**Above-knee prosthetic leg with a self-adjusting knee**

**Who needs it, and why**
- Prosthetics clinics order from our catalogue for active adults. They want one complete right leg that supports the wearer on stairs and slopes, yet swings freely in walking.

**What it must do**
- Carry a wearer of up to 125 kg, and pass ISO 10328 at that level.
- Resist 100 N·m at the knee from straight to 90° of bend; stop firmly when straight.
- Bend to at least 110°, for kneeling.
- Change from firm support to free swing within 25 ms.
- Stay firm if power fails.
- Run 40 hours, with 20,000 strides; recharge within 8 hours.
- Stay on the thigh without a belt.

**Size and mass**
- 3.6 kg at most.
- Under trousers: knee no more than 95 mm wide and 90 mm deep when straight.
- Foot fits a shoe 270 mm long and 90 mm wide inside.
- Reference wearer: knee centre 450 mm above the sole; other leg lengths set in the clinic.

**Fits the clinics' stock**
- 30 mm tube.
- M36 × 1.5 socket thread.
- The usual four-sided pyramid: 16.5 mm across its top, sides at 14°, on a dome of 25 mm radius, held by four M8 set screws.
- At least 6° of tilt each way, below the knee and above it.
- Knee resistance set while the leg is worn.

**Environment**
- Sweat, rain and splashes, −10 to 40 °C. No swimming.

**Volume, cost and making**
- 3,000 a year; every socket is shaped to one wearer.
- A premium product, but clinics compare prices.
- We are a metalworking and plastics shop. We can't lay up carbon fibre or work titanium.

**Design reasoning**

### What the wearer puts into the leg

125 kg is 1,226 N. For the ankle I take that weight on the ball of the foot, 142 mm ahead of the tube's axis: 1,226 × 0.142 = 174 N·m. The load line leans back toward the hip, so the moment falls on the way up. At the knee I take the brief's 100 N·m, both for bending under load and for being forced past straight.

Power failure decides the rest. The knee must be firm with no current and use power only to let go.

### A brake, not a motor

A motor with a 100:1 reducer would hold 100 N·m with 1 N·m at its shaft. It would draw current throughout stance, and the thigh would drag it at 5,000 rpm in a 300°/s swing. Without current it would need a second brake. The thigh already moves the knee, so the knee only has to resist. I use a hydraulic damper between head and frame.

### Placing the damper

The damper's upper pin sits 24 mm from the knee axis, 40° above the horizontal at the rear. Its lower pivot is 157 mm below the axis. Bending shortens it by 40.3 mm.

The angle is a compromise. With the pin level, the lever would reach dead centre at 90° of bend. At 50° the starting arm would be 13.8 mm, and 100 N·m would need about 475 bar. At 40° the arm is 16.6 mm when straight, 23.7 mm at 40° of bend and 17.4 mm at 90°. Dead centre comes at 130°, past the stop at 125°.

In bending, oil passes through the piston, so pressure acts on the 14 mm rod's 153 mm². The straight knee needs 100 / 0.0166 = 6.0 kN, or about 390 bar. A ball relief valve opens at 400 bar and caps the force at 6.1 kN.

### Firm without current

Oil displaced by the rod leaves past the stance needle. Its V notch has a sharp edge, so resistance should change little with temperature. Beside it a 4 mm spool opens a bypass for swing. A spring shuts the spool, so a flat battery leaves the knee stiff.

The spring needs 0.3 N at the start and 0.7 N after 2 mm; the solenoid gives 0.8 N rising to 3 N. At 200 mm/s the stroke takes 10 ms.

The rod displaces 153 × 40.3 = 6.2 ml, taken up by a rubber bladder with air behind it. At 5 bar that air pushes the rod out with 77 N and helps the knee straighten. A second needle, inside the rod, sets extension.

### Frame, head and stops

Frame and head are 7075 aluminium, forged and then milled; 3,000 a year carries the dies. The frame is open at the rear, where the damper swings out.

The 12 mm knee shaft is hardened stainless steel in two dry bushes. Each takes half of 6.1 kN on about 7.3 mm of working length: 35 MPa. A rubber bumper in the damper stops extension softly. One 10 mm pin through a curved track in the head stops it 1.5° later, and also at 125°. At its 19 mm radius, 100 N·m is 5.3 kN.

### Alignment and tube

The pyramid's neck is 12 mm square. If it took the whole 174 N·m, it would see 174,000 / 290 = 600 MPa. That rules out 7075, at about 500 MPa of yield. Both pyramids are 420 stainless steel, tempered to 850 MPa.

The 30 × 2 mm tube is 7075 and sees about 150 MPa. It is cut to the wearer's length and clamped under the frame. Each clamp has one lengthwise slit, because a cross cut would interrupt the bending load.

### A foot that bends

A hinged ankle with rubber blocks 25 mm either side of its pin would load the front one with 174 / 0.025 = 7 kN. On 25 × 35 mm that is 8 MPa, too much for a block worked at every step. The keel therefore bends instead: a 42CrMo4 leaf tapering from 8 mm to 2.2 mm, with a 4 mm heel spring bolted below it and a rubber insert between. I estimate 22 mm of bend and 1,330 MPa at 2.5 times body weight, against 1,450 MPa of yield. Both leaves are laser-cut, bent and hardened; the keel is milled to its taper before hardening. A moulded silicone shell covers them.

### A formed socket, held by its wall

Without fibre lay-up, the socket is polypropylene, vacuum-formed over each wearer's model. Clamping only its flat floor would put the knee's moment into that floor as bending. Instead, an aluminium plate with a conical side, 60 mm across and 16 mm high, fits the socket's end and takes the moment from its wall. Its screws pull against four metal posts, so they don't rely on plastic staying tight.

A formed LDPE inner socket and a bought silicone liner go inside. The liner's bead seals, and a one-way valve lets out the air below it. Suction replaces the belt.

### Small pieces and covers

Damper bodies, pins and needles are turned from bar, and milled where needed. Shims and reed are laser-cut strip. Covers, battery tray and pivot discs are moulded in PA6, with draft on their walls. Dry bushes, O-rings, the rod's U-cup, solenoid, cell, gauges, magnets and standard screws are bought.

### Sensing, power and leads

A magnet in the shaft's end gives knee angle. Two strain-gauge bridges in the tube tell heel load from toe load. Six leads run to a board in front of the frame; only the solenoid's moves, in a loop ahead of the damper. The gauge leads rise inside the tube.

Over 40 hours: 20,000 strides at 82 mA·s take 0.46 Ah, 14 hours with the electronics awake at 22 mA take 0.31 Ah, and 26 asleep at 4 mA take 0.10 Ah. That is 0.87 Ah from a 1.2 Ah cell.

### Assembly and service

The damper is built and filled first, then pinned to the head. The pair enters the frame from behind, followed by stop pin, shaft, bearings and lower pivots. Tube clamp, electronics, foot and covers come next, and the socket last. The pinch bolt is tightened before the clamp's four base screws, since the slit also runs through its flange.

Both needles are set from behind on the worn leg. The discs pry off, and two screws free each cover. The cell is held by stretch-release tape.

### Check against the brief

- **125 kg and ISO 10328:** missed by calculation in the socket; the rest to be tested. The keel has under 10% in hand on yield, and the pyramids' necks could see up to 600 MPa at each step. I estimate 22 MPa in the socket at 100 N·m, above the usual fatigue limit of polypropylene. It needs a cyclic test and a test to failure before a heavy wearer is fitted. The socket must be drawn from thicker sheet, worked out to stay under that limit, which adds mass. At 2.5 times body weight a neck that took the whole moment would see 1,500 MPa; the dome's share has to be worked out, and if 850 MPa still falls short, both pyramids need a stronger stainless steel. The model that follows has neither the thicker socket nor carbon-fibre foot springs yet, and it can't be released until socket, pyramids and foot springs are settled.
- **100 N·m, 0 to 90°:** met by calculation if the stance needle is closed far enough, with 102 N·m at the worst place, the straight knee. That is only 2% in hand, so each relief valve is set to 400 bar on the rig and passes only if it opens at 393 or more; the knee's resistance is still to be tested there. Beyond about 93° it falls below 100, to 15 N·m at 125°.
- **Firm stop when straight:** met; the pin stops it 1.5° past straight. At 100 N·m each cheek takes 2.6 kN, at most 10.5 mm from the head's load. That bends the hollow pin to about 300 MPa, well within hardened stainless steel.
- **110° of bend:** met, 125°.
- **25 ms:** to be tested; 10 ms calculated for the spool's stroke alone. Free swing, and support on stairs and slopes, are to be tried on wearers.
- **Firm without power:** met, as the spring shuts the bypass and the stance needle meets its stop pin after two turns of 0.5 mm. There the knee still yields at 100° a second under 95 N·m. At four turns it would be nearly free, so light wearers lose the softest settings; the buyer must say how light they are, and notch and stop be worked out for them before release. The needle is turned 0.3 mm longer than drawn, and its rear end is faced at assembly to a lift of 1 mm at most in its own valve body, since 0.1 mm more would deepen the notch's opening from 0.2 to 0.225 mm and leave 95 × (0.2 / 0.225)⁴ = 59 N·m.
- **40 hours:** met by calculation at room temperature, using 72% of the cell, if the electronics sleep for 26 of them. To be tested at −10 °C.
- **Recharge:** met, five hours at 0.27 A.
- **No belt:** to be tested on wearers.
- **3.6 kg:** missed, by estimate. The budget is 3.2 kg, but with steel springs and stainless adapters I expect about 3.7 kg built; to be weighed. Bought carbon-fibre springs, rated for 125 kg, must replace the steel keel and heel spring: they save about 0.4 kg of the steel pair's 0.57 kg and end the keel's thin margin, but cost more. Carbon fibre is softer than steel, so their thickness, and their fit to pyramid, rubber insert and shell, still have to be worked out with the supplier. At 3.3 kg, the thicker socket may add 0.3 kg at most; whether that makes it strong enough is still to be worked out.
- **Knee size:** met, 86 mm over the discs and about 80 mm deep.
- **Shoe:** met, 262 × 86 mm.
- **Knee height and stock parts:** met for the reference wearer; 450 mm, with the 30 mm tube, the M36 × 1.5 thread and the 16.5 mm pyramid, its sides at 14° on a 25 mm dome, held by four M8 screws. Other wearers need the tube cut, or a longer one, before its receiver is bonded in. The clinic would have to do that, so a bonding method for it must be worked out and tested.
- **6° of tilt:** met, 7° at both places; steep tilts need a 12 and a 16 mm screw pair, so four screws of each length come in the box.
- **Setting while worn:** met; a 2.5 mm key reaches the stance needle through the covers' open rear, and a 2 mm key the extension adjuster through a 5.5 mm hole.
- **Weather and temperature:** to be tested.
- **Price:** not costed; that has to be done, carbon-fibre springs included, before release.

design.py (build123d, millimetres) builds the pieces and their assembly, and ends with product, the parts list, where each made piece names the folder of its shop programs. Part 1 of 4:

FILE: design.py
"""Above-knee prosthetic leg: suction socket, processor-controlled hydraulic knee, pylon and spring foot. A right leg, toe toward -x."""
import functools
import math
from bisect import bisect
from itertools import accumulate

from build123d import *


def sin(degrees):
    return math.sin(math.radians(degrees))


def cos(degrees):
    return math.cos(math.radians(degrees))


def tan(degrees):
    return math.tan(math.radians(degrees))


UP, DOWN, FORE, AFT, MEDIAL, LATERAL = (0, 0, 1), (0, 0, -1), (-1, 0, 0), (1, 0, 0), (0, -1, 0), (0, 1, 0)
PITCH = {2: 0.4, 2.5: 0.45, 3: 0.5, 4: 0.7, 5: 0.8, 6: 1, 8: 1.25}
CLEAR = {2: 2.2, 2.5: 2.7, 3: 3.4, 4: 4.5, 5: 5.5, 6: 6.6, 8: 9}
SINK = 2.24  # head diameter of ISO 10642 screws over their thread
LEAD_IN = 0.4
DRAFT, SHUT_OFF = 1, 3  # degrees, on moulded walls and where the mould's halves shut on each other
QUENCH_R = 0.5  # inside corners of hardened pieces
BASE = (Align.CENTER, Align.CENTER, Align.MIN)

# ---------------------------------------------------------------- skeleton
ANKLE_Z = 83  # centre of the lower alignment dome
KNEE_Z = 450
THIGH_X, THIGH_Z = -4, 29  # centre of the upper alignment dome, from the knee axis
FLEXION, ALIGNMENT = 125, 7
BUMPER_TRAVEL = 1.5  # degrees past straight, from the rubber bumper to the metal stop
LEVER, LEVER_ANGLE = 24, 40
PIN_X, PIN_Z = LEVER * cos(LEVER_ANGLE), LEVER * sin(LEVER_ANGLE)
PIVOT_Z = -157  # lower damper pivot, from the knee axis
DAMPER_L = math.hypot(PIN_X, PIN_Z - PIVOT_Z)
DAMPER_TILT = math.degrees(math.atan2(PIN_X, PIN_Z - PIVOT_Z))
STROKE = DAMPER_L - math.hypot(LEVER * cos(LEVER_ANGLE - FLEXION), LEVER * sin(LEVER_ANGLE - FLEXION) - PIVOT_Z)

# ---------------------------------------------------------------- socket, heights above the sole
# Rows: z, front x, rear x, medial y, lateral y, fullness
SOCKET_ROWS = [(542, -28, 20, -24, 24, 2), (550, -33, 25, -29, 29, 2), (558, -38, 30, -34, 34, 2), (577, -45, 47, -45, 45, 2),
               (598, -51, 56, -52, 52, 2), (640, -54, 68, -59, 59, 2), (690, -51.5, 81, -65, 64, 2.1), (720, -50.5, 89, -69, 68, 2.1),
               (752, -49, 96, -70.5, 70.5, 2.2), (782, -52, 103, -72, 73, 2.2), (805, -55, 108, -74, 75, 2.2), (850, -57, 116, -77, 78, 2.2)]
SOCKET_Z, SOCKET_LEAN, SOCKET_EDGE, SOCKET_FLOOR, SOCKET_WALL = SOCKET_ROWS[0][0], 8, 3, 562.5, 5.5  # floor and wall
SOCKET_BASE, SOCKET_SEAT_INSET = 4.5, 1  # the base is faced to this thickness, so that its flat seat reaches out under the wall
INNER_WALL, LINER_WALL, NEST_GAP, BOWL_Z, WAIST_Z, FLARE_Z = 2.5, 2, 0.45, 640, 735, 752
SEAL_BEAD_W, SEAL_BEAD_H = 8, NEST_GAP + 0.5  # the liner's sealing bead
# Edges round the socket: angle from the rear toward the lateral side, z
LEDGE = [(0, 711), (60, 715), (120, 723), (180, 727), (240, 723), (300, 715), (360, 711)]
LEDGE_H, LEDGE_STEP = 2.8, {690: 1, 720: 2.7, 752: 0.7}  # the wall eases in by so much at these heights and steps out at the ledge, so that it draws off its model
NEST_ROWS = [(z, *(v + (-1) ** k * LEDGE_STEP.get(z, 0) for k, v in enumerate(sides)), fullness) for z, *sides, fullness in SOCKET_ROWS]
BRIM = [(0, 780), (22, 798), (48, 824), (72, 836), (95, 835), (120, 821), (148, 799), (180, 790),
        (205, 781), (228, 773), (250, 773), (272, 784), (295, 796), (318, 793), (340, 780), (360, 780)]
INNER_BRIM = [(0, 782), (9, 785), (22, 796), (48, 822), (72, 834), (95, 833), (120, 819), (148, 808), (180, 804),
              (205, 791), (228, 779), (250, 779), (272, 790), (295, 802), (318, 799), (340, 785), (351, 782), (360, 782)]
LINER_BRIM = [(0, 783), (22, 804), (48, 830), (72, 842), (95, 841), (118, 828), (133, 806), (152, 758), (180, 744),
              (205, 752), (228, 766), (250, 770), (272, 781), (295, 793), (318, 790), (340, 780), (360, 783)]
VALVE_AT, VALVE_DIP = (-51, 0, 580), 20  # seat of the suction valve, and its slope
VALVE_BOSS_D, VALVE_HEAD_D, VALVE_HEAD_H, VALVE_D, VALVE_L = 18, 15, 5, 11, 13.3
VALVE_M, VALVE_PITCH, VALVE_THREAD = 12, 1, (4.45, 10.2)  # it screws into the socket's wall, up to its collar
VALVE_RING, VALVE_HOLE, RING_GROOVE, RING_W = 11.9, VALVE_D + 0.2, 9.65, 1.4  # its O-ring seals in the inner socket's wall
KEEPER_D, KEEPER_T, KEEPER_M, KEEPER_L, KEEPER_HEX, KEEPER_NECK = 36, 2.5, 6, 9, 3, 8
KEEPER_HOLE, KEEPER_GLAND = KEEPER_NECK + 0.2, (9.5, 12.5, 0.75)  # bore, outside and depth of the face groove for a 9.5 x 1 O-ring

# ---------------------------------------------------------------- modular adapters, heights above the dome's centre
# Turned outlines are rows of (diameter, z); a third number is the radius of the arc that leads to that point.
DOME_R = 25
PYRAMID_W, PYRAMID_D, PYRAMID_ROOT, PYRAMID_ROOT_R, PYRAMID_TOP, PYRAMID_TAPER = 16.5, 18.5, 23, 3.2, 35.5, 14  # the modular prosthetic pyramid


def on_dome(d):
    return d, math.sqrt(DOME_R ** 2 - d * d / 4)


PYRAMID = [(PYRAMID_D - 1, PYRAMID_TOP), (PYRAMID_D, PYRAMID_TOP - 0.5), on_dome(PYRAMID_D)]
GRIP_Z, GRIP_M, GRIP_L = 30.5, 8, 14  # the four set screws of a receiver; for a steep tilt the prosthetist fits a 12 and a 16 mm pair
GRIP_R = PYRAMID_W / 2 - (PYRAMID_TOP - GRIP_Z) * tan(PYRAMID_TAPER)
RECEIVER_D, RECEIVER_BORE, RECEIVER_SEAT_D = 42, 27, 34
RECEIVER_Z = on_dome(RECEIVER_SEAT_D)[1]
RECEIVER_SEAT = [on_dome(RECEIVER_SEAT_D), (*on_dome(RECEIVER_BORE), -DOME_R)]
ANCHOR_M, ANCHOR_PITCH = 36, 1.5  # the M36 x 1.5 socket thread
UPPER_RECEIVER_D, UPPER_RECEIVER_TOP, UPPER_RECEIVER_BORE, UPPER_RECEIVER_ROOF = 45, 56, 18, 38
NECK_D, NECK_Z, NECK_R = 30, 44, 2.5  # the waist between the receiver's cup and its stud
UPPER_RECEIVER_CUP = [(37, RECEIVER_Z), (UPPER_RECEIVER_D, 22), (UPPER_RECEIVER_D, 33)]
UPPER_RECEIVER_STUD = [(ANCHOR_M - 2, UPPER_RECEIVER_TOP), (ANCHOR_M, UPPER_RECEIVER_TOP - 1), (ANCHOR_M, NECK_Z - NECK_R), (*UPPER_RECEIVER_CUP[-1], 11)]
UPPER_RECEIVER_ROOM = [(RECEIVER_BORE, UPPER_RECEIVER_ROOF - 1), (RECEIVER_BORE - 2, UPPER_RECEIVER_ROOF, -1), (UPPER_RECEIVER_BORE, UPPER_RECEIVER_ROOF)]
ANCHOR_D, ANCHOR_Z, ANCHOR_DEPTH, ANCHOR_THREAD, ANCHOR_FLANGE_D, ANCHOR_FLANGE_T = 41, 46, 12, 9.7, 46, 5.5
ANCHOR_H = SOCKET_Z - KNEE_Z - THIGH_Z - ANCHOR_Z
ANCHOR_LUG_X, ANCHOR_LUG_W, ANCHOR_BOLT_X, ANCHOR_BOLT_Z = -28, 16, -23, 5
ANCHOR_SLIT_X, ANCHOR_SLIT_HOLE = 12, 4  # the slit runs through lug, band and floor, and ends in a hole
ANCHOR_SCREW_M, ANCHOR_HOLES = 6, [(x, y) for x in (-9.5, 9.5) for y in (-9.5, 9.5)]
ANCHOR_POST_D, BEDDING = 10, 0.5
PLATE_D, PLATE_LAND, PLATE_CONE, PLATE_R, PLATE_COUNTERBORE = 60, 0.5, 32, 3, (15, 9)
PLATE_H = SOCKET_FLOOR - SOCKET_Z - SOCKET_BASE
PLATE_TIP_Z = PLATE_R * (1 - sin(PLATE_CONE)) - PLATE_H
PLATE_TIP_D = PLATE_D + 2 * (PLATE_TIP_Z + PLATE_LAND) * tan(PLATE_CONE)
SOCKET_PLATE = [(PLATE_TIP_D - 2 * PLATE_R * cos(PLATE_CONE), -PLATE_H), (PLATE_TIP_D, PLATE_TIP_Z, -PLATE_R), (PLATE_D, -PLATE_LAND), (PLATE_D, 0)]
SLIT, PINCH_SPOT = 1.5, 9
MOUNT_D, MOUNT_Z, MOUNT_SEAT, MOUNT_DEPTH, MOUNT_PRESS = 36, 15, 22, 14, 0.05  # the pyramid's collar, and its seat in the knee head
MOUNT_SCREWS, MOUNT_SCREW_DEPTH, MOUNT_END = [(0, -5.5), (0, 5.5)], 8, MOUNT_Z - MOUNT_DEPTH + 0.3
UPPER_MOUNT = [*PYRAMID, (*on_dome(MOUNT_D), DOME_R)]
MOUNT_SPIGOT = [(MOUNT_SEAT - 0.8, MOUNT_END), (MOUNT_SEAT + MOUNT_PRESS, MOUNT_END + 1.2), (MOUNT_SEAT + MOUNT_PRESS, MOUNT_Z - QUENCH_R),
                (MOUNT_SEAT + MOUNT_PRESS + 2 * QUENCH_R, MOUNT_Z, QUENCH_R), (MOUNT_D, MOUNT_Z)]
FOOT_HOLLOW, HOLLOW_R = (35, 10), 2  # diameter and depth under the foot's dome
PYLON_D, PYLON_WALL = 30, 2  # the 30 mm modular tube
PYLON_BORE = PYLON_D - 2 * PYLON_WALL
PYLON_SEAT, PYLON_CHAMFER, SPIGOT_TOP, SPIGOT_ROOT_R, SPIGOT_BORE, LOWER_RECEIVER_ROOF = 42, 1, 92, 1.2, 21, 38
SPIGOT_D = PYLON_BORE - 0.25
LOWER_RECEIVER_CUP = [(36, RECEIVER_Z), (RECEIVER_D, 22), (RECEIVER_D, 32)]
LOWER_RECEIVER_SPIGOT = [(SPIGOT_D - 0.6, SPIGOT_TOP), (SPIGOT_D, SPIGOT_TOP - 1), (SPIGOT_D, PYLON_SEAT + SPIGOT_ROOT_R), (SPIGOT_D + 2 * SPIGOT_ROOT_R, PYLON_SEAT, -SPIGOT_ROOT_R),
                         (32, PYLON_SEAT), (38, 37), LOWER_RECEIVER_CUP[-1]]
SPIGOT_TAPER = [(SPIGOT_BORE + 2.5, SPIGOT_TOP), (SPIGOT_BORE, PYLON_SEAT + 8)]  # the thin end eases the load into the tube
LOWER_RECEIVER_ROOM = [(RECEIVER_BORE, LOWER_RECEIVER_ROOF - 1), (RECEIVER_BORE - 2, LOWER_RECEIVER_ROOF, -1), (SPIGOT_BORE, LOWER_RECEIVER_ROOF)]
FOOT_PYRAMID_D, FOOT_PYRAMID_Z = 44, 3
FOOT_PYRAMID = [*PYRAMID, (*on_dome(FOOT_PYRAMID_D), DOME_R)]
FOOT_BOLTS, FOOT_BOLT_DEPTH = [(7, -9), (7, 9)], 10

# ---------------------------------------------------------------- foot
# Sections fan from upright at the toe to level at the ankle. Rows: x and z on the instep, x and z on sole or heel,
# medial y, lateral y, distance of the widest line from the sole, fullness toward instep and sole, sag of the sides
FOOT_ROWS = [(-199, 18.5, -199, 16, -19, -12, 1.2, 2, 2, 0), (-197, 21.5, -197, 13, -25, 1, 4, 2.1, 2.2, 0), (-191, 24, -191, 10, -30, 16, 6.5, 2.3, 2.6, 0),
             (-179, 27, -179, 6, -36, 29, 9, 2.5, 3, 0), (-160, 31, -160, 2.5, -40, 39, 12, 2.5, 3.2, 0), (-129, 39, -128, 0, -43, 43, 14, 2.4, 3.2, 0),
             (-104, 51, -97, 1, -41, 42, 16, 2.2, 3.1, 0), (-84, 66, -61, 5, -34, 39, 21, 2.1, 2.9, 0), (-72, 78, -24, 3.5, -32, 36, 27, 2.1, 2.8, 0),
             (-65, 85, 16, 0, -33, 34, 31, 2.2, 2.8, 0), (-62, 88.5, 46, 1, -33, 33, 34, 2.3, 2.6, 0), (-60, 90.5, 60, 11, -32, 32, 36, 2.3, 2.4, 0),
             (-58, 92.5, 63, 32, -31, 32, 39, 2.3, 2.2, 1), (-55.5, 95, 60.5, 60, -29, 31, 44, 2.2, 2.1, 4), (-53, 98, 58, 88, -29, 30, 50, 2.1, 2.1, 9)]
SHELL_WALL, SHELL_FLOOR, SOLID_TOE_ROWS = 2.1, 7, 3
TOE_SPLIT_Y, TOE_SPLIT_W, TOE_SPLIT_X = -8, 4, -180  # the sandal split
KEEL_T, KEEL_R, KEEL_SLOPE, KEEL_TOE, KEEL_TIP, KEEL_REAR, KEEL_PAD = 8, 64, 48, 6, 26, 19, 37
KEEL_W, KEEL_ROOT_W, KEEL_FLARE, KEEL_FLARE_R, KEEL_SLIT, KEEL_TIP_R = 42, 34, (-32, -16), 20, 6, 15  # it flares along the ramp
KEEL_Z = ANKLE_Z + FOOT_PYRAMID_Z - KEEL_T
KEEL_RAMP = (KEEL_Z - SHELL_FLOOR - (2 * KEEL_R + KEEL_T) * (1 - cos(KEEL_SLOPE))) / sin(KEEL_SLOPE)
# A spring runs along its underside: a number is a flat, a pair is a bend (angle upward, inner radius).
KEEL_RUN = [KEEL_PAD, (-KEEL_SLOPE, KEEL_R), KEEL_RAMP, (KEEL_SLOPE + KEEL_TOE, KEEL_R), KEEL_TIP]
KEEL_RAMP_T = 7
KEEL_TAPER = [KEEL_T, KEEL_RAMP_T, KEEL_RAMP_T, 3, 2.2]  # thickness at the end of each stretch
HEEL_T, HEEL_R, HEEL_SLOPE, HEEL_PAD, HEEL_TAIL, HEEL_W, HEEL_TIP_R = 4, 38, 56, 18, 13, KEEL_W, 15
HEEL_BOLT_M, HEEL_BOLT_AT, HEEL_BOLT_Y = 5, 9, 10
RAMP_END = (KEEL_REAR - KEEL_PAD - KEEL_R * sin(KEEL_SLOPE) - KEEL_RAMP * cos(KEEL_SLOPE), SHELL_FLOOR + (KEEL_R + KEEL_T) * (1 - cos(KEEL_SLOPE)))
HEEL_AT = (RAMP_END[0] + HEEL_T * sin(KEEL_SLOPE), RAMP_END[1] - HEEL_T * cos(KEEL_SLOPE))
HEEL_RAMP = (HEEL_AT[1] + HEEL_PAD * sin(KEEL_SLOPE) + HEEL_R * (cos(HEEL_SLOPE) - cos(KEEL_SLOPE))
             - (HEEL_R + HEEL_T) * (1 - cos(HEEL_SLOPE)) - SHELL_FLOOR) / sin(HEEL_SLOPE)
HEEL_RUN = [HEEL_PAD, (-KEEL_SLOPE - HEEL_SLOPE, HEEL_R), HEEL_RAMP, (HEEL_SLOPE, HEEL_R), HEEL_TAIL]
SHELL_PADS, SHELL_SLOT_TOP, TOE_SLOT_X, TOE_BLOCK, HEEL_BLOCK = [(-185, -120), (12, 70)], 14.5, -163, (20, 40), (24, 21)  # blocks: width, top
INSERT_X, INSERT_W = (-34, -1), 25

# ---------------------------------------------------------------- knee, from the knee axis
ROTOR_W, ROTOR_R, ROTOR_TOP = 50, 34, THIGH_Z + MOUNT_Z
# Rows: z, front x, rear x, medial y, lateral y, fullness. The ball is faced flat between the cheeks, and runs into its neck.
ROTOR_ROWS = [(-32, -11, 12, -15, 15, 2), (-29, -18, 19, -23, 23, 2), (-23, -25, 27, -32, 32, 2), (-13, -31.5, 34.5, -41, 41, 2), (0, -ROTOR_R, 38, -44, 44, 2),
              (12, -33, 37, -41, 41, 2), (22, -29.5, 31, -33, 33, 2), (29, -25.5, 22, -25, 25, 2), (35, -23, 16, -20, 20, 2),
              *((z, THIGH_X - MOUNT_D / 2, THIGH_X + MOUNT_D / 2, -MOUNT_D / 2, MOUNT_D / 2, 2) for z in (ROTOR_TOP - 2, ROTOR_TOP + 3))]
# Pockets that clear the damper, open to the rear: front x, width, z of the floor. Two are cut from below, and one along the lever, from the damper pin.
LOWER_POCKET, EYE_POCKET, SWING_POCKET, ROTOR_POCKET_R = (-17, 37, 0), (-23, 26, 21), (-15.8, 26, -12), 6.5
THRUST_D, THRUST_BORE, THRUST_T, THRUST_PLAY = 21, 13, 1, 0.15
SHAFT_D, SHAFT_L, SHAFT_FLAT, SHAFT_FLAT_L, LOCK_Y, LOCK_SEAT = 12, 69, 5.2, 8, 18, 17
COLLAR, COLLAR_SEAT, SHAFT_BORE, SHAFT_SLOT = (16, 1.4), (16.5, 1.5), (6, 20), (1.5, 1.5)
SHAFT_WAIST, SHAFT_WAIST_R = (10, -8, 8), 1.5  # the damper's cap passes here
COLLAR_Y = COLLAR_SEAT[1] - ROTOR_W / 2
ANGLE_MAGNET, RIM_MAGNET, RIM_MAGNET_ANGLE = (6, 2.5), (5, 3), LEVER_ANGLE + 180
RIM_MAGNET_SEAT = ROTOR_R - RIM_MAGNET[1] - 0.5
MAGNET_POCKET = (ANGLE_MAGNET[0] + 0.1, 0.6)  # shallow, so that the steel leaves 50 mT at the angle sensor
PIN_D, PIN_SEAT = 10, 11
EYE_W, EYE_BORE, EYE_BUSH_L, SPACER_D, SPACER_L = 12, PIN_D + 2, 20, 14.5, 6.8
SPACER_BORE = EYE_BORE - 0.05
CHEEK_R, CHEEK_Y, WALL_Y, FRAME_X, FRAME_Z, BASE_T, WEB_T, WEB_TOP = 27, (26, 33), (19, 23.5), 21, -176, 11, 3, -36
FRAME_SIDE = [(-FRAME_X, 0), (-FRAME_X, FRAME_Z), (FRAME_X, FRAME_Z), (FRAME_X, -130, 60), (12, -78, 120), (16.5, -40, 60), (16.5, 0)]
FRAME_OUTSIDE = [(CHEEK_Y[1], 40), (CHEEK_Y[1], -37, 5), (WALL_Y[1], -54, 7), (WALL_Y[1], FRAME_Z - 10)]
FRAME_INSIDE = [(CHEEK_Y[0], 40), (CHEEK_Y[0], -38, 7), (WALL_Y[0], -45, 3), (WALL_Y[0], FRAME_Z + BASE_T, 6.5)]
WEB_GAP, FRAME_BLEND = [(CHEEK_Y[0], 40), (CHEEK_Y[0], WEB_TOP, 6.5)], 12
SIDE_SLOTS, SIDE_SLOT_W = [(-9, -78, 36), (-9, -122, 36)], 9  # x, z, length
WEB_WINDOWS, WEB_WINDOW_W, WEB_WINDOW_R = [(-80.5, 63), (-135, 22)], 26, 5  # z, length
STOP_R, STOP_ANGLE, STOP_D, STOP_BORE, STOP_L, STOP_SEAT, STOP_PLAY = 19, 210, 10, 5, 65.6, 7, 0.2
STOP_X, STOP_Z = STOP_R * cos(STOP_ANGLE), STOP_R * sin(STOP_ANGLE)
BEARING_D, BEARING_L = SHAFT_D + 2, 10  # seat of an ISO 3547 wrapped bush, 14 H7
FLANGE_T, RETAINER_T = 2.5, 4
RETAINER_D, RETAINER_WAIST, RETAINER_TIP, RETAINER_SCREW, RETAINER_CATCH = 22, 32, 42, 15.5, (40.2, 1.5)
RETAINER_L = CHEEK_Y[1] - ROTOR_W / 2 - THRUST_T - THRUST_PLAY
STUB_SEAT, STUB_D, STUB_L, STUB_WAIST, STUB_TIP, STUB_SCREW = 15, 8, 8, 19, 35, 13
BASE_BORE, BASE_SCREW_DEPTH = 36, 8.2
MOUNT_HOLES, MOUNT_CORNER = [(x, y) for x in (-15, 15) for y in (-17.5, 17.5)], 5.5
MOUNT_T, SLEEVE_D, SLEEVE_Z, CLAMP_DEPTH = 5, 35, (-24.5, 11.5), 35  # from the top of the mount's flange
CLAMP_BORE = PYLON_D + 0.05  # the 30 mm tube clamp
CLAMP_LUG_X, CLAMP_LUG_W, CLAMP_LUG_Z, CLAMP_BOLT_X, CLAMP_BOLT_Z = 24.5, 16, -19, 20, -14
PYLON_L = KNEE_Z + FRAME_Z + SLEEVE_Z[0] + CLAMP_DEPTH - ANKLE_Z - PYLON_SEAT
GAUGE, GAUGE_Z = (2, 5, 6), FRAME_Z + SLEEVE_Z[0] - 20  # inside the pylon, clear of the clamp's squeeze

# Rows: z, front x, rear x, medial y, lateral y, fullness
COVER_ROWS = [(-199, -20, 24, -21, 21, 2.3), (-196, -22.5, 28, -25, 25, 2.6), (-189, -25, 30, -28.5, 28.5, 3), (-178, -27.5, 30.5, -31, 31, 3.2),
              (-150, -32.5, 31, -33, 33, 3.2), (-105, -38.5, 29.5, -36.5, 36.5, 3), (-75, -40.5, 30, -38, 38, 3), (-52, -41, 30, -39, 39, 3.1),
              (-25, -41, 30, -39, 39, 3.4), (12, -39, 30, -38, 38, 3.6)]
COVER_WALL, COVER_FLOOR, COVER_LIP, COVER_GAP = 2.4, 1.6, 1.5, 0.25
COVER_EYE_R, COVER_TRIM_Y = CHEEK_R + 1.5, 40
COVER_TRIM = [(-50, 4), (-20, 0), (0, 0), (12, -24), (25, -32, 4), (21, -60, 30), (36, -84), (50, -84), (50, 30), (-50, 30)]
COVER_MOUTH = [(30, 20), (30, -58, 20), (15, -94, 18)]
CELL_RIBS, CELL_RIB = (-8, 0, 8), (1.2, 36)
KEY_HOLE_D = 5.5  # lets a key reach the tube clamp's bolt and the extension adjuster
COVER_SCREWS, COVER_BOSS_D, COVER_SCREW_HEAD, COVER_SEAT = [(-14, CHEEK_Y[1], -31.5), (11, WALL_Y[1], -139)], 8.5, 6.2, 3
DISC_D, DISC_H, DISC_WALL, DISC_EDGE, DISC_BARB = 46, 10, 1.6, 4, 0.45
DISC_SHOULDER = DISC_D - 2 * (DISC_H - DISC_EDGE) * tan(SHUT_OFF)
PRY_NOTCH = (1.5, 6, 1)
BRIDGE_ANGLE, BRIDGE_W, BRIDGE_H, BRIDGE_TIP = 210, 9, 5.8, 21.5
BATTERY_X, BATTERY_Z, BATTERY, BATTERY_BOARD, SWELLING = -4, -91, (34, 6, 52), 4, 0.6  # a 603450 pouch cell with its protection board
TRAY_FLOOR, TRAY_WALL, TRAY_H, TRAY_PLAY, LEAD_GAP = 1.5, 1.3, 5.5, 0.4, 4
TRAY_SCREWS, TRAY_EAR = [(-16.3, -59), (12, -125)], 7
BATTERY_Y = WALL_Y[1] + TRAY_FLOOR
CHARGE_AT, CHARGE_D, CHARGE_H = (-9, -125), 8, 9.5
POST_L, BOARD_T, BOARD_W, BOARD_Z = 8, 1.2, 32, (-122, -23)
BOARD_X = -FRAME_X - POST_L
POSTS = [(y, z) for y in (-11, 11) for z in (-44, -118)]
P_CLIP_SCREW, P_CLIP_ARM, P_CLIP_BORE, P_CLIP_T = (16.3, -68), 4.3, 1.6, 0.9
ANGLE_BOARD, ANGLE_SCREW = (32, 20, 1), 13

# ---------------------------------------------------------------- damper, along its axis from the upper pin
# It holds 23 ml of ISO VG 15 suspension oil, 1.6 of them in reserve, and 9.8 ml of air at 5 bar. The rod displaces 6.2 ml, which just flattens the bladder's cup.
# 100 N m takes 270 to 390 bar between 0 and 90 degrees; the relief valve opens at 400.
BORE, ROD_D, BARREL_D, BODY_W, BODY_CORNER, SKIRT_D = 24, 14, 32, 35, 44, 34.5
RIM_Z, RESERVOIR_D, RESERVOIR_R, RESERVOIR_Z, VALVE_Z, DECK_Z, BODY_Z, SKIRT_Z = -30, 31, 4, -41, -47, -54, -56, -70
CAP_D, CAP_FLANGE, CAP_PILOT, CAP_SHOULDER, CAP_ROOT_R = 21, (-25, -28), (RESERVOIR_D + 2.4, -29), -7.5, 2
AIR_D, AIR_ROOF, AIR_MOUTH_R, AIR_VALVE_AT, AIR_SPOT, AIR_PORT = 17, -14.5, 4, (9.9, 0, -9.5), 6.5, (4, 0.5, 4)
AIR_MOUTH = [(AIR_D + 2 * AIR_MOUTH_R, CAP_PILOT[1]), (AIR_D, CAP_PILOT[1] + AIR_MOUTH_R, AIR_MOUTH_R)]
CAP_SCREWS, CAP_SCREW_M, CAP_SCREW_DEPTH = [(x, y) for x in (-13.6, 13.6) for y in (-13.6, 13.6)], 2.5, 6
CAP_DOME = [(0, CAP_D / 2), (CAP_D, 0, CAP_D / 2), (CAP_D, CAP_FLANGE[0] + CAP_ROOT_R), (CAP_D + 2 * CAP_ROOT_R, CAP_FLANGE[0], -CAP_ROOT_R), (BODY_CORNER, CAP_FLANGE[0])]
CAP_FOOT = [(CAP_PILOT[0] - 0.7, CAP_PILOT[1]), (CAP_PILOT[0] - 0.1, CAP_PILOT[1] + 0.3), (CAP_PILOT[0] - 0.1, CAP_FLANGE[1]), (BODY_CORNER, CAP_FLANGE[1])]
BLADDER_D, BLADDER_WALL, BLADDER_RIM, OIL_RESERVE = RESERVOIR_D - 0.2, 0.8, (CAP_PILOT[0] - 0.3, 1.25), 2
BARREL_M, BARREL_PITCH, GLAND_D, GLAND_LEAD, SKIRT_RELIEF = 30, 1, 28, 1.5, (30.2, DECK_Z - 8.5, DECK_Z - 6.5)
BACKUP_BORE, BACKUP_T, BACKUP_Z = 25.6, 1, DECK_Z - 3.9  # the gland of a 25.5 x 1.5 O-ring with its back-up ring
GLAND_ROOF = (BACKUP_BORE + 0.4, DECK_Z - 0.8)  # keeps the ring off the cylinder's lead-in
SPOOL_Y, SPOOL_D, SPOOL_L, SPOOL_STROKE, SPOOL_WAIST, SPOOL_VENT, SPOOL_BLEED = -3.5, 4, 11, 2, (2.8, 2.5, 8.05), 1.4, 0.8
SPOOL_SLOT = (1, 0.8)  # width and depth
SPOOL_PLAY = 0.006  # the sleeve is lapped to its spool after it is pressed in: shut, they pass 0.3 ml a second at 400 bar
SLEEVE_OD, SLEEVE_L, SLEEVE_X, SLEEVE_PORTS, SLEEVE_PORT_D, SLEEVE_GROOVE = 7, 13, -6, (5.25, 9.5), 1, 5.8
SPRING_POCKET, SPOOL_SPRING = (3.6, 6), dict(wire=0.25, outer=3.2, active_coils=7, free_length=9.6, fitted_length=8)
PORT_X, SOLENOID_M, SOLENOID_PITCH, SOLENOID_SPOT = 14.5, 9, 0.75, 11.5
NEEDLE_X, NEEDLE_Y, NEEDLE_M, NEEDLE_PITCH, NEEDLE_BORE, NEEDLE_LEAD, ORIFICE, ORIFICE_L = -0.5, 7.5, 7, 0.5, 5, 5.8, 2, 5.2
# Needles are measured from their seat. The stance needle's O-ring passes clear inside the thread, and sees only the reservoir's pressure.
NEEDLE_GLAND, NEEDLE_THREAD_FROM, NEEDLE_L, NEEDLE_GROOVE, NEEDLE_HEX = 8.1, 9, 14, (3.45, 3.9, 5.3), 2.5
NEEDLE_NECK = [(2.8, 2.8), (4.3, 2.8)]
STANCE_NEEDLE = [(1.6, -3.2), (ORIFICE - 0.01, -3), (ORIFICE - 0.01, 0), (2.8, 0.4), *NEEDLE_NECK, (NEEDLE_BORE - 0.04, 3.1), (NEEDLE_BORE - 0.04, 8.4), (NEEDLE_M, 9.4), (NEEDLE_M, NEEDLE_L)]
# Its nose fills the orifice, and oil passes a V notch at the seat's sharp edge, so the resistance hardly follows the oil's temperature.
# At 100 degrees a second it is 95 N m two turns off the seat, where the stop pin ends its travel; it would be 14 N m at three and 4 N m at four.
V_NOTCH_Z, V_NOTCH_SLOPE, STANCE_OPENING, STANCE_LIFT = -0.2, 0.25, 0.5, 1
NEEDLE_PIN, NEEDLE_PIN_SPOT = (2, 16), (5, 13.3)  # the spot faces: diameter, y
NEEDLE_PIN_AT = (NEEDLE_X + NEEDLE_L + STANCE_LIFT + NEEDLE_PIN[0] / 2, NEEDLE_PIN_SPOT[1], VALVE_Z + 2.7)
RELIEF_AT, RELIEF_PORT, RELIEF_BALL, RELIEF_M, RELIEF_PITCH, RELIEF_THREAD, RELIEF_DEPTH, RELIEF_L, RELIEF_HEX = (-9, 4.2), 0.8, 2.5, 4, 0.5, 5.5, 10.5, 3, 2
RELIEF_SPRING = dict(wire=0.6, outer=3.2, active_coils=4, free_length=6.3, fitted_length=5)  # 23 N
RELIEF_BALL_Z = RESERVOIR_Z - RELIEF_DEPTH - (RELIEF_M - RELIEF_PITCH) / 2 / tan(70) + RELIEF_BALL / 2 / sin(70)
RELIEF_SPRING_Z = RELIEF_BALL_Z + math.sqrt(RELIEF_BALL ** 2 - (RELIEF_SPRING["outer"] - 2 * RELIEF_SPRING["wire"]) ** 2) / 2
REED_AT, REED_L, REED_W, REED_HEAD, REED_T, REED_PORT_D, REED_PORT_SPAN, REED_SCREW_SPAN, REED_SCREW_DEPTH = (-0.5, -9.4), 12, 4, 4.6, 0.3, 2, 3, 5, 4.5
REED_SCREWS, REED_PORTS = ([(REED_AT[0] + side * span / 2, REED_AT[1] + y) for side in (-1, 1)] for span, y in ((REED_SCREW_SPAN, 0), (REED_PORT_SPAN, REED_L)))
BUMPER_D, BUMPER_BORE, BUMPER_T, CARRIER_D, CARRIER_T, CARRIER_HUB, CARRIER_RIM = 20, 15.5, 2, 21.6, 1.5, (11, 0.7), 0.6
SWING_T, SHIM_T, SHIM_DS, PISTON_T = 0.1, 0.2, (20, 16, 11), 5
PISTON_D, PISTON_GROOVE, PORT_R, PORT_D, NOTCH_W, NOTCH_DEPTH = BORE - 0.08, (21.4, 1.5, 3.5), 8, 3, 4, 0.7
STEM_D, STEM_L, STEM_RELIEF, STEM_HEX, ROD_PITCH = 8, 12, (6.7, 5.2, 6.9), 4, 1
BALL_D, BALL_ROOM, BALL_PIN, BALL_PIN_Z = 3, (STEM_HEX + 0.05, 0.2), (1.5, STEM_D), 4.2
BALL_Z = BALL_ROOM[1] - (BALL_ROOM[0] - ORIFICE) / 2 / tan(70) + math.sqrt(BALL_D ** 2 - ORIFICE ** 2) / 2
SHOULDER_Z = -107.4  # the rod's shoulder with the knee straight
FLOOR_Z = SHOULDER_Z - BUMPER_T
BLOCK_D, BLOCK_H, BLOCK_MID, BLOCK_W, BLOCK_BUSH = 20, 14, 16, 35, (10, 8)
STUB_SEAT_L = WALL_Y[1] - BLOCK_W / 2 - 0.2
ROD_L, TAIL_M, TAIL_L, TAIL_PILOT, TAIL_THREAD, WASHER_T = DAMPER_L + SHOULDER_Z - BLOCK_H / 2, 12, 6.5, 10.7, 6, 1
ROD_END, TAIL_RUN_OUT = -ROD_L - TAIL_L, (TAIL_M + 0.2, ROD_PITCH)
ROD_BORE, ROD_SEAT, ROD_PORT_Z, BLEED_D, BLEED_Z = 5.3, -4, -5.5, 0.8, -1.2
ROD_GLAND = [(6.2, ROD_END), (5.5, ROD_END + 0.6), (5.5, ROD_END + 5)]  # for a 2.5 x 1.8 O-ring
PUSH_D, PUSH_GUIDE, ADJUSTER_M, ADJUSTER_L, ADJUSTER_TIP, ADJUSTER_DROP, ADJUSTER_SPOT, ADJUSTER_DEPTH = 2.5, 2.6, 4, 8, 1, 3.7, (5, 8), 9.5
EXTENSION_OPENING, EXTENSION_LIFT, EXTENSION_SHUT = 0.7, 1.2, 1  # shut, the needle's end stands so far above the adjuster's axis
PUSH_FROM, PUSH_END = ROD_SEAT - ROD_END - EXTENSION_LIFT - 2.6, DAMPER_L + SHOULDER_Z + ROD_SEAT + ADJUSTER_DROP - EXTENSION_SHUT
EXTENSION_TIP = [(0.8, -1.65), (2.8, 1.1), *NEEDLE_NECK, (NEEDLE_BORE, 3.1)]
EXTENSION_STEM = [(PUSH_D - 2.03, PUSH_END), (PUSH_D - 0.03, PUSH_END - 1), (PUSH_D - 0.03, PUSH_FROM), (NEEDLE_BORE, PUSH_FROM)]
ADJUSTER_X = (EXTENSION_STEM[0][0] + ADJUSTER_TIP) / 2 - EXTENSION_SHUT + EXTENSION_OPENING + ADJUSTER_L
WIPER_D, WIPER_T, WIPER_LIP, NOSE_FLATS = 18, 1.8, 0.5, (30, 4)
NOSE_Z = STROKE - DAMPER_L + BLOCK_H / 2 + WIPER_LIP
BUSHING_D, BUSHING_L, SEAL_D, SEAL_H, SEAL_GROOVE, SEAL_R, ROD_WAY = 23.6, 5.5, 22, 5, 6, 0.5, ROD_D + 0.2  # the gland of a 14 x 22 x 5 U-cup
SEAL_Z = FLOOR_Z - BUSHING_L - SEAL_GROOVE
CYLINDER_TOP = DECK_Z - 0.1  # the skirt seats on the barrel's shoulder
RING_LEAD = [(BACKUP_BORE - 0.64, CYLINDER_TOP), (BACKUP_BORE, CYLINDER_TOP - 1)]  # 18 degrees with rounded edges, to ISO 3601-2
CYLINDER_HEAD = [(BACKUP_BORE, BACKUP_Z), (GLAND_D - 0.04, BACKUP_Z), (GLAND_D - 0.04, SKIRT_RELIEF[1] + 1), (BARREL_M, SKIRT_RELIEF[1]),
                 (BARREL_M, SKIRT_Z), (BARREL_D, SKIRT_Z)]
CYLINDER_NOSE = [(BARREL_D - 1, NOSE_Z), (BARREL_D, NOSE_Z + 0.5)]
CYLINDER_BORE = [(BORE + 0.55, CYLINDER_TOP), (BORE, CYLINDER_TOP - 1), (BORE, FLOOR_Z), (BUSHING_D, FLOOR_Z), (BUSHING_D, FLOOR_Z - BUSHING_L), (SEAL_D + 1, FLOOR_Z - BUSHING_L),
                 (SEAL_D, FLOOR_Z - BUSHING_L - GLAND_LEAD), (SEAL_D, SEAL_Z + SEAL_R), (SEAL_D - 2 * SEAL_R, SEAL_Z, SEAL_R), (ROD_WAY, SEAL_Z)]
BARREL_RELIEF = (28.6, SKIRT_Z, SKIRT_Z + 2)


# ================================================================ helpers for plain features
def half(outline):
    """The half section of a turned piece."""
    with BuildSketch(Plane.XZ) as section:
        with BuildLine():
            for a, b in zip(outline, [*outline[1:], outline[0]]):
                ends = (a[0] / 2, a[1]), (b[0] / 2, b[1])
                if len(b) > 2:
                    RadiusArc(*ends, b[2])
                elif ends[0] != ends[1]:
                    Line(*ends)
        make_face()
    return section.sketch


def back(outline):
    """A turned outline, run the other way."""
    arcs = [(-p[2],) if len(p) > 2 else () for p in outline[1:]] + [()]
    return [(*p[:2], *arc) for p, arc in zip(outline, arcs)][::-1]


def rounded(corners, plane=Plane.XY):
    """A polygon; a third number at a corner is its radius."""
    with BuildSketch(plane) as shape:
        with BuildLine():
            Polyline(*(c[:2] for c in corners), close=True)
        make_face()
        for corner in (c for c in corners if len(c) > 2):
            fillet(shape.vertices().sort_by_distance((*corner[:2], 0))[0], corner[2])
    return shape.sketch


def both_sides(corners):
    return [*corners, *((-c[0], *c[1:]) for c in corners[::-1])]


def box(x, y, z, mode=Mode.ADD):
    add(Solid.make_box(x[1] - x[0], y[1] - y[0], z[1] - z[0], Plane((x[0], y[0], z[0]))), mode=mode)


def rod(at, way, d, length, mode=Mode.ADD):
    add(Solid.make_cylinder(d / 2, length, Plane(at, z_dir=way)), mode=mode)


def drill(at, way, d, depth, point=180):
    rod(at, way, d, depth, Mode.SUBTRACT)
    if point < 180:
        add(Solid.make_cone(d / 2, 0, d / 2 / tan(point / 2), Plane(Vector(at) + Vector(way) * depth, z_dir=way)), mode=Mode.SUBTRACT)


def drafted(at, way, d, length, angle=DRAFT):
    """A moulded hole that widens along its way."""
    add(Solid.make_cone(d / 2, d / 2 + length * tan(angle), length, Plane(at, z_dir=way)), mode=Mode.SUBTRACT)


def blind_thread(at, way, m, depth, pitch=None):
    pitch = pitch or PITCH[m]
    drill(at, way, m, depth)
    drill(at, way, m - pitch, depth + 2 * pitch, 140)


def lead_in(at, way, d, angle=90):
    add(Solid.make_cone(d / 2, 0, d / 2 / tan(angle / 2), Plane(at, z_dir=way)), mode=Mode.SUBTRACT)


def countersink(at, way, m, depth):
    drill(at, way, CLEAR[m], depth)
    lead_in(at, way, SINK * m)


def groove(d, z0, z1, r=0):
    root = [(d + 2 * r, z0), (d, z0 + r, r), (d, z1 - r), (d + 2 * r, z1, r)] if r else [(d, z0), (d, z1)]
    revolve(half([*root, (d + 20, z1), (d + 20, z0)]), Axis.Z, mode=Mode.SUBTRACT)


def hexagon(af, z):
    with BuildSketch(Plane.XY.offset(z)) as shape:
        RegularPolygon(af / 2, 6, major_radius=False)
    return shape.sketch


def key_socket(af, z):
    """A broached hexagon, as deep as it is wide, and its pilot hole."""
    drill((0, 0, z), DOWN, af + 0.05, af + 0.5, 140)
    extrude(hexagon(af, z), -af, mode=Mode.SUBTRACT)


def hollow(outline, depth):
    """A pocket in a piece's underside, with a rounded floor."""
    pocket = Solid.extrude(outline.face(), (0, 0, depth))
    add(pocket.fillet(HOLLOW_R, pocket.faces().sort_by(Axis.Z)[-1].edges()), mode=Mode.SUBTRACT)


def diamond(waist, screw, tip_r):
    """A two-screw flange, long along y."""
    lean = math.degrees(math.asin((waist / 2 - tip_r) / screw))
    side, tip = waist / 2 / cos(lean), screw + tip_r / sin(lean)
    return rounded([(side, 0, waist / 2), (0, tip, tip_r), (-side, 0, waist / 2), (0, -tip, tip_r)])


def clamp_slit(x, z):
    """The sawn slit through a clamp's whole height; it lies along the leg's bending stress."""
    box(x, (-SLIT / 2, SLIT / 2), z, Mode.SUBTRACT)


def grip_screws():
    """Tip and outward direction of a receiver's four set screws."""
    return [(Vector(GRIP_R * cos(a), GRIP_R * sin(a), GRIP_Z), Vector(cos(PYRAMID_TAPER) * cos(a), cos(PYRAMID_TAPER) * sin(a), -sin(PYRAMID_TAPER)))
            for a in (0, 90, 180, 270)]


def pyramid_flank(angle):
    """The room beside one face of a pyramid."""
    root = PYRAMID_W / 2 - (PYRAMID_TOP - PYRAMID_ROOT) * tan(PYRAMID_TAPER)
    corners = [(root, PYRAMID_ROOT, PYRAMID_ROOT_R), (DOME_R, PYRAMID_ROOT), (DOME_R, PYRAMID_ROOT + DOME_R), (root + DOME_R * tan(PYRAMID_TAPER), PYRAMID_ROOT + DOME_R)]
    return rounded(corners, Plane.XZ.rotated((0, 0, angle)))


def pyramid_faces():
    for angle in (0, 90, 180, 270):
        extrude(pyramid_flank(angle), PYRAMID_D, both=True, mode=Mode.SUBTRACT)


# ================================================================ helpers for sculpted shells
RING_POINTS = 40


def between(rows, at):
    """The row at a station, on curves that pass through the given rows without overshoot."""
    def rate(j, i):
        j = min(max(j, 0), len(rows) - 2)
        return (rows[j + 1][i] - rows[j][i]) / (rows[j + 1][0] - rows[j][0])

    def slope(j, i):
        p, q = rate(j - 1, i), rate(j, i)
        return 2 * p * q / (p + q) if p * q > 0 else 0

    k = min(max(bisect([r[0] for r in rows], at) - 1, 0), len(rows) - 2)
    h = rows[k + 1][0] - rows[k][0]
    t = (at - rows[k][0]) / h
    return [(1 + 2 * t) * (1 - t) ** 2 * rows[k][i] + t * (1 - t) ** 2 * h * slope(k, i) + t * t * (3 - 2 * t) * rows[k + 1][i] + t * t * (t - 1) * h * slope(k + 1, i)
            for i in range(1, len(rows[0]))]


def inset(rows, at, wall):
    row, before, after = (between(rows, at + d) for d in (0, -1, 1))
    return [row[i] + (-1) ** i * wall * math.hypot(1, (after[i] - before[i]) / 2) for i in range(4)] + row[4:]


def stations(rows, count, first, last):
    """Places along a body, closer together where its outline turns."""
    fine = [first + (last - first) * k / 200 for k in range(201)]
    run = [0, *accumulate(math.hypot(b - a, between(rows, b)[1] - between(rows, a)[1]) for a, b in zip(fine, fine[1:]))]
    shares = [k / (count - 1) for k in range(count)]
    return [between(list(zip(run, fine)), run[-1] * (2 * t + 1 - cos(180 * t)) / 4)[0] for t in shares]


def oval(angle, fullness):
    r = (abs(cos(angle)) ** fullness + abs(sin(angle)) ** fullness) ** (-1 / fullness)
    return r * cos(angle), r * sin(angle)


def closed(points):
    return Wire([Edge.make_spline(points, periodic=True, parameters=list(range(RING_POINTS + 1)))])


def ring(point, seam=18):
    return closed([Vector(point((seam + 360 * k / RING_POINTS) % 360)) for k in range(RING_POINTS)])


def hoop_point(rows, z, angle, wall):
    x0, x1, y0, y1, fullness = inset(rows, z, wall)
    u, v = oval(angle, fullness)
    return (x0 + x1 + (x1 - x0) * u) / 2, (y0 + y1 + (y1 - y0) * v) / 2, z


def hoop(rows, height, wall):
    """A ring round an upright body, that far under its skin; height gives z at each angle."""
    return ring(lambda angle: hoop_point(rows, height(angle), angle, wall))


def level(z):
    return [(0, z), (360, z)]


def raised(edge, by):
    return [(angle, z + by) for angle, z in edge]


def band(rows, low, high, wall, count):
    """Rings up a socket between two of its edges."""
    shares = [k / (count - 1) for k in range(count)]
    return [hoop(rows, lambda a: between(low, a)[0] * (1 - t) + between(high, a)[0] * t, wall) for t in shares]


def lip(rows, brim, outer, inner):
    """Rings over a rounded brim, from outside in."""
    r = (inner - outer) / 2
    return [hoop(rows, lambda a: between(brim, a)[0] + r * sin(t), outer + r - r * cos(t)) for t in range(0, 181, 45)]


def skin(*bands):
    """The solid inside a chain of lofted bands, shut by a flat face at each end."""
    faces = [face for rings in bands for face in Shell.make_loft(rings).faces()]
    return Solid(Shell([Face(bands[0][0]), *faces, Face(bands[-1][-1])])).fix()


def plate_bands():
    """The inside of the socket's end: the socket plate's rounded tip and its cone."""
    def circle(d, z):
        return ring(lambda angle: (THIGH_X + d / 2 * cos(angle), d / 2 * sin(angle), SOCKET_FLOOR + z))

    angles = [(90 - PLATE_CONE) * k / 4 for k in range(5)]
    tip = [circle(SOCKET_PLATE[0][0] + 2 * PLATE_R * sin(a), PLATE_R * (1 - cos(a)) - PLATE_H) for a in angles]
    return tip, [tip[-1], circle(PLATE_D + 2 * PLATE_LAND * tan(PLATE_CONE), 0)]


def socket_bands(brim, wall=0):
    """The socket's skin or a face under it, from the floor over the ledge to the brim."""
    ledge = [(angle, z + wall * tan(23 + SOCKET_LEAN * cos(angle))) for angle, z in LEDGE]  # an even wall round the step
    if wall:
        tip, cone = plate_bands()
        low = [tip, cone, [cone[-1], *band(NEST_ROWS, level(SOCKET_FLOOR), level(BOWL_Z), wall, 14)[1:]]]
    else:
        low = [band(NEST_ROWS, level(SOCKET_Z + SOCKET_EDGE), level(BOWL_Z), wall, 20)]
    middle = band(NEST_ROWS, level(BOWL_Z), ledge, wall, 6)
    high = band(SOCKET_ROWS, raised(ledge, LEDGE_H), level(FLARE_Z), wall, 6)
    return *low, middle, [middle[-1], high[0]], high, band(SOCKET_ROWS, level(FLARE_Z), brim, wall, 9)


def wall_bands(floor, brim, wall):
    """A face of inner socket or liner, that far under the socket's skin, from floor to brim."""
    return [band(NEST_ROWS, low, high, wall, count) for low, high, count in ((level(floor), level(BOWL_Z), 15), (level(BOWL_Z), level(WAIST_Z), 11), (level(WAIST_Z), brim, 10))]


def inward(bands):
    return [rings[::-1] for rings in bands[::-1]]


def cup_bands(brim, floor, outer, wall):
    outside = wall_bands(floor + wall / 2, brim, outer)
    corner = [hoop(NEST_ROWS, lambda a: floor, outer + 0.55 * wall), outside[0][0]]
    return corner, *outside, lip(NEST_ROWS, brim, outer, outer + wall), *inward(wall_bands(floor + wall, brim, outer + wall))


def liner_bands():
    """The bead seals against the inner socket; the air below it leaves by the suction valve."""
    outer = SOCKET_WALL + INNER_WALL + 2 * NEST_GAP
    corner, bowl, _, *rest = cup_bands(LINER_BRIM, SOCKET_FLOOR + INNER_WALL + KEEPER_T, outer, LINER_WALL)
    bead = [hoop(NEST_ROWS, lambda a: BOWL_Z + SEAL_BEAD_W * t / 180, outer - SEAL_BEAD_H * sin(t)) for t in range(0, 181, 45)]
    return corner, bowl, bead, band(NEST_ROWS, level(BOWL_Z + SEAL_BEAD_W), level(WAIST_Z), outer, 10), *rest


FOOT_RUN = [0, *accumulate(math.dist(a[2:5], b[2:5]) for a, b in zip(FOOT_ROWS, FOOT_ROWS[1:]))]
FOOT_SEAM = 297


def foot_point(run, angle):
    x1, z1, x0, z0, y0, y1, widest, above, below, sag = between([(s, *row) for s, row in zip(FOOT_RUN, FOOT_ROWS)], run)
    u, v = oval(angle, above if sin(angle) > 0 else below)
    share = widest / math.hypot(x1 - x0, z1 - z0)
    share += v * (1 - share if v > 0 else share)
    return Vector(x0 + (x1 - x0) * share, (y0 + y1 + (y1 - y0) * u) / 2, z0 + (z1 - z0) * share - sag * u * u)


def foot_ring(run, wall=0, rise=0, flat=False):
    """A ring of the foot shell, that far under its skin and that far past it toward the ankle."""
    def point(angle):
        at = foot_point(run, angle)
        along = (foot_point(run + 0.5, angle) - foot_point(run - 0.5, angle)).normalized()
        normal = along.cross(foot_point(run, angle + 2) - foot_point(run, angle - 2)).normalized()
        moved = at + normal * wall + along * rise
        return (at.X, moved.Y, moved.Z) if flat else moved
    return ring(point, FOOT_SEAM)


def foot_bands(wall=0, count=8, steps=6):
    """The shell's skin or a face under it, from toe to ankle, in bands short enough to loft."""
    first, last = FOOT_RUN[SOLID_TOE_ROWS] if wall else 0, count * steps
    rings = [foot_ring(first + (FOOT_RUN[-1] - first) * k / last, wall, flat=k == 0) for k in range(last + 1)]
    return [rings[k:k + steps + 1] for k in range(0, last, steps)]


def shell_rim():
    r = SHELL_WALL / 2
    return [foot_ring(FOOT_RUN[-1], r - r * cos(t), r * sin(t)) for t in range(0, 181, 45)]


def shut(rings, z, lean=0):
    """A band from the last of these rings straight up to a level end."""
    edge = rings[-1].edges()[0]
    points = [Vector(edge.geom_adaptor().Value(k)) for k in range(RING_POINTS)]
    return [rings[-1], closed([Vector(p.X + lean * (z - p.Z), p.Y, z) for p in points])]


@functools.cache
def cover_body(wall=0):
    def crowned(z, angle):
        """Front and rear fall away from the seam, for draft."""
        x, y, _ = hoop_point(COVER_ROWS, z, angle, wall)
        return x + cos(angle) * (FRAME_X - abs(y)) * tan(1.5 * DRAFT), y, z

    first = COVER_ROWS[0][0] + COVER_FLOOR * wall / COVER_WALL
    return Solid.make_loft([ring(lambda angle: crowned(z, angle)) for z in stations(COVER_ROWS, 22, first, COVER_ROWS[-1][0] - COVER_WALL + wall)])

# ================================================================ socket
VALVE_WAY, SOCKET_WAY = Vector(cos(VALVE_DIP), 0, sin(VALVE_DIP)), Vector(sin(SOCKET_LEAN), 0, cos(SOCKET_LEAN))


@functools.cache
def socket_shell():
    corner = [hoop(SOCKET_ROWS, lambda a: SOCKET_Z + SOCKET_EDGE * t, SOCKET_SEAT_INSET * (1 - t) ** 2) for t in (0, 0.5, 1)]
    return skin(corner, *socket_bands(BRIM), lip(SOCKET_ROWS, BRIM, 0, SOCKET_WALL), *inward(socket_bands(BRIM, SOCKET_WALL)))


def make_socket():
    """Drawn by vacuum over a model of its wearer's thigh that ends in a turned twin of the socket plate."""
    with BuildPart() as socket:
        add(socket_shell())
        drill(VALVE_AT, VALVE_WAY, VALVE_M, 2 * VALVE_L)
        for x, y in ANCHOR_HOLES:
            drill((THIGH_X + x, y, SOCKET_Z), UP, ANCHOR_POST_D + BEDDING, 2 * SOCKET_WALL)
    return socket.part


def make_socket_plate():
    """Fits the socket's conical end without play and takes the bending moment from its wall; it seats on the anchor's posts, so the screws clamp metal."""
    with BuildPart() as plate:
        revolve(half([(0, SOCKET_PLATE[0][1]), *SOCKET_PLATE, (0, 0)]), Axis.Z)
        drill((0, 0, 0), DOWN, KEEPER_M, PLATE_H)
        for x, y in ANCHOR_HOLES:
            drill((x, y, 0), DOWN, *PLATE_COUNTERBORE)
            countersink((x, y, -PLATE_COUNTERBORE[1]), DOWN, ANCHOR_SCREW_M, PLATE_H)
    return plate.part


def make_inner_socket():
    with BuildPart() as inner:
        add(skin(*cup_bands(INNER_BRIM, SOCKET_FLOOR, SOCKET_WALL + NEST_GAP, INNER_WALL)))
        drill(VALVE_AT, VALVE_WAY, VALVE_HOLE, 2 * VALVE_L)
        drill((THIGH_X, 0, SOCKET_FLOOR), UP, KEEPER_HOLE, 2 * INNER_WALL)
    return inner.part


KEEPER_STEM = [(KEEPER_M - 1.2, -INNER_WALL - KEEPER_L), (KEEPER_M, 0.6 - INNER_WALL - KEEPER_L), (KEEPER_M, -INNER_WALL), (KEEPER_NECK, -INNER_WALL),
               (KEEPER_NECK, 0), (KEEPER_D, 0)]
KEEPER_CROWN, KEEPER_RELIEF = [(KEEPER_D / 2, KEEPER_T), (KEEPER_D, 0.8)], (KEEPER_M - 1.3, -INNER_WALL - 1.5, -INNER_WALL)


def make_socket_keeper():
    """Clamps the inner socket's floor to the socket plate: in swing the leg hangs from it. Its O-ring is pressed straight down onto that floor."""
    bore, outside, depth = KEEPER_GLAND
    with BuildPart() as keeper:
        revolve(half([(0, KEEPER_STEM[0][1]), *KEEPER_STEM, *back(KEEPER_CROWN), (0, KEEPER_T)]), Axis.Z)
        groove(*KEEPER_RELIEF)
        add(tube(outside, bore, depth), mode=Mode.SUBTRACT)
        key_socket(KEEPER_HEX, KEEPER_T)
    return keeper.part


def anchor_outline(d, z=0):
    with BuildSketch(Plane.XY.offset(z)) as outline:
        Circle(d / 2)
        with Locations((ANCHOR_LUG_X / 2, 0)):
            RectangleRounded(-ANCHOR_LUG_X, ANCHOR_LUG_W, 1)
        fillet(outline.vertices().filter_by(lambda v: abs(math.hypot(v.X, v.Y) - d / 2) < 0.01 and v.X < 0), 4.5)
    return outline.sketch


ANCHOR_BOLT = (ANCHOR_BOLT_X, -ANCHOR_LUG_W / 2, ANCHOR_BOLT_Z)


def make_socket_anchor():
    """The socket stands on its flange; four posts through the socket's floor keep it from turning."""
    with BuildPart() as anchor:
        extrude(anchor_outline(ANCHOR_D), ANCHOR_H)
        extrude(anchor_outline(ANCHOR_FLANGE_D, ANCHOR_H), -ANCHOR_FLANGE_T)
        drill((0, 0, 0), UP, ANCHOR_M - ANCHOR_PITCH, ANCHOR_DEPTH)
        drill((0, 0, 0), UP, ANCHOR_M, ANCHOR_THREAD)
        for x, y in ANCHOR_HOLES:
            rod((x, y, ANCHOR_H), UP, ANCHOR_POST_D, SOCKET_BASE)
            drill((x, y, ANCHOR_DEPTH), UP, ANCHOR_SCREW_M, ANCHOR_H)
        drill((ANCHOR_SLIT_X, 0, ANCHOR_DEPTH), UP, ANCHOR_SLIT_HOLE, ANCHOR_H)
        clamp_slit((ANCHOR_LUG_X, ANCHOR_SLIT_X), (0, ANCHOR_H))
        drill(ANCHOR_BOLT, MEDIAL, PINCH_SPOT, 12)
        drill(ANCHOR_BOLT, LATERAL, CLEAR[5], ANCHOR_LUG_W / 2)
        drill(ANCHOR_BOLT, LATERAL, 5, ANCHOR_LUG_W + 3)
    return anchor.part


# ================================================================ adapters and pylon
def make_upper_receiver():
    with BuildPart() as receiver:
        revolve(half([*RECEIVER_SEAT, *UPPER_RECEIVER_ROOM, (UPPER_RECEIVER_BORE, UPPER_RECEIVER_TOP), *UPPER_RECEIVER_STUD, *back(UPPER_RECEIVER_CUP)]), Axis.Z)
        groove(NECK_D, NECK_Z - NECK_R, NECK_Z + NECK_R, NECK_R)
        for tip, way in grip_screws():
            drill(tip, way, GRIP_M, 20)
    return receiver.part


def make_lower_receiver():
    with BuildPart() as receiver:
        revolve(half([*RECEIVER_SEAT, *LOWER_RECEIVER_ROOM, *back(SPIGOT_TAPER), *LOWER_RECEIVER_SPIGOT, *back(LOWER_RECEIVER_CUP)]), Axis.Z)
        for tip, way in grip_screws():
            drill(tip, way, GRIP_M, 20)
    return receiver.part


def make_upper_mount():
    """Pressed into the knee head's neck up to its collar; two screws from below clock and keep it."""
    with BuildPart() as mount:
        revolve(half([(0, PYRAMID_TOP), *UPPER_MOUNT, *back(MOUNT_SPIGOT), (0, MOUNT_END)]), Axis.Z)
        pyramid_faces()
        for x, y in MOUNT_SCREWS:
            blind_thread((x, y, MOUNT_END), UP, 5, MOUNT_SCREW_DEPTH)
    return mount.part


def foot_hollow():
    with BuildSketch(Plane.XY.offset(FOOT_PYRAMID_Z)) as outline:
        Circle(FOOT_HOLLOW[0] / 2)
        split(bisect_by=Plane.YZ, keep=Keep.BOTTOM)
        fillet(outline.vertices().group_by(Axis.X)[-1], 5.5)
    return outline.sketch


def make_foot_pyramid():
    with BuildPart() as pyramid:
        revolve(half([(0, PYRAMID_TOP), *FOOT_PYRAMID, (FOOT_PYRAMID_D, FOOT_PYRAMID_Z), (0, FOOT_PYRAMID_Z)]), Axis.Z)
        pyramid_faces()
        hollow(foot_hollow(), FOOT_HOLLOW[1])
        for x, y in FOOT_BOLTS:
            blind_thread((x, y, FOOT_PYRAMID_Z), UP, 8, FOOT_BOLT_DEPTH)
    return pyramid.part


def tube(outer, inner, length):
    with BuildPart() as piece:
        Cylinder(outer / 2, length, align=BASE)
        drill((0, 0, 0), UP, inner, length)
    return piece.part


def make_pylon():
    """Cut to the wearer's length at its lower end, before the receiver is bonded in."""
    with BuildPart() as pylon:
        add(tube(PYLON_D, PYLON_BORE, PYLON_L))
        lead_in((0, 0, 0), UP, PYLON_BORE + 2 * PYLON_CHAMFER)
    return pylon.part
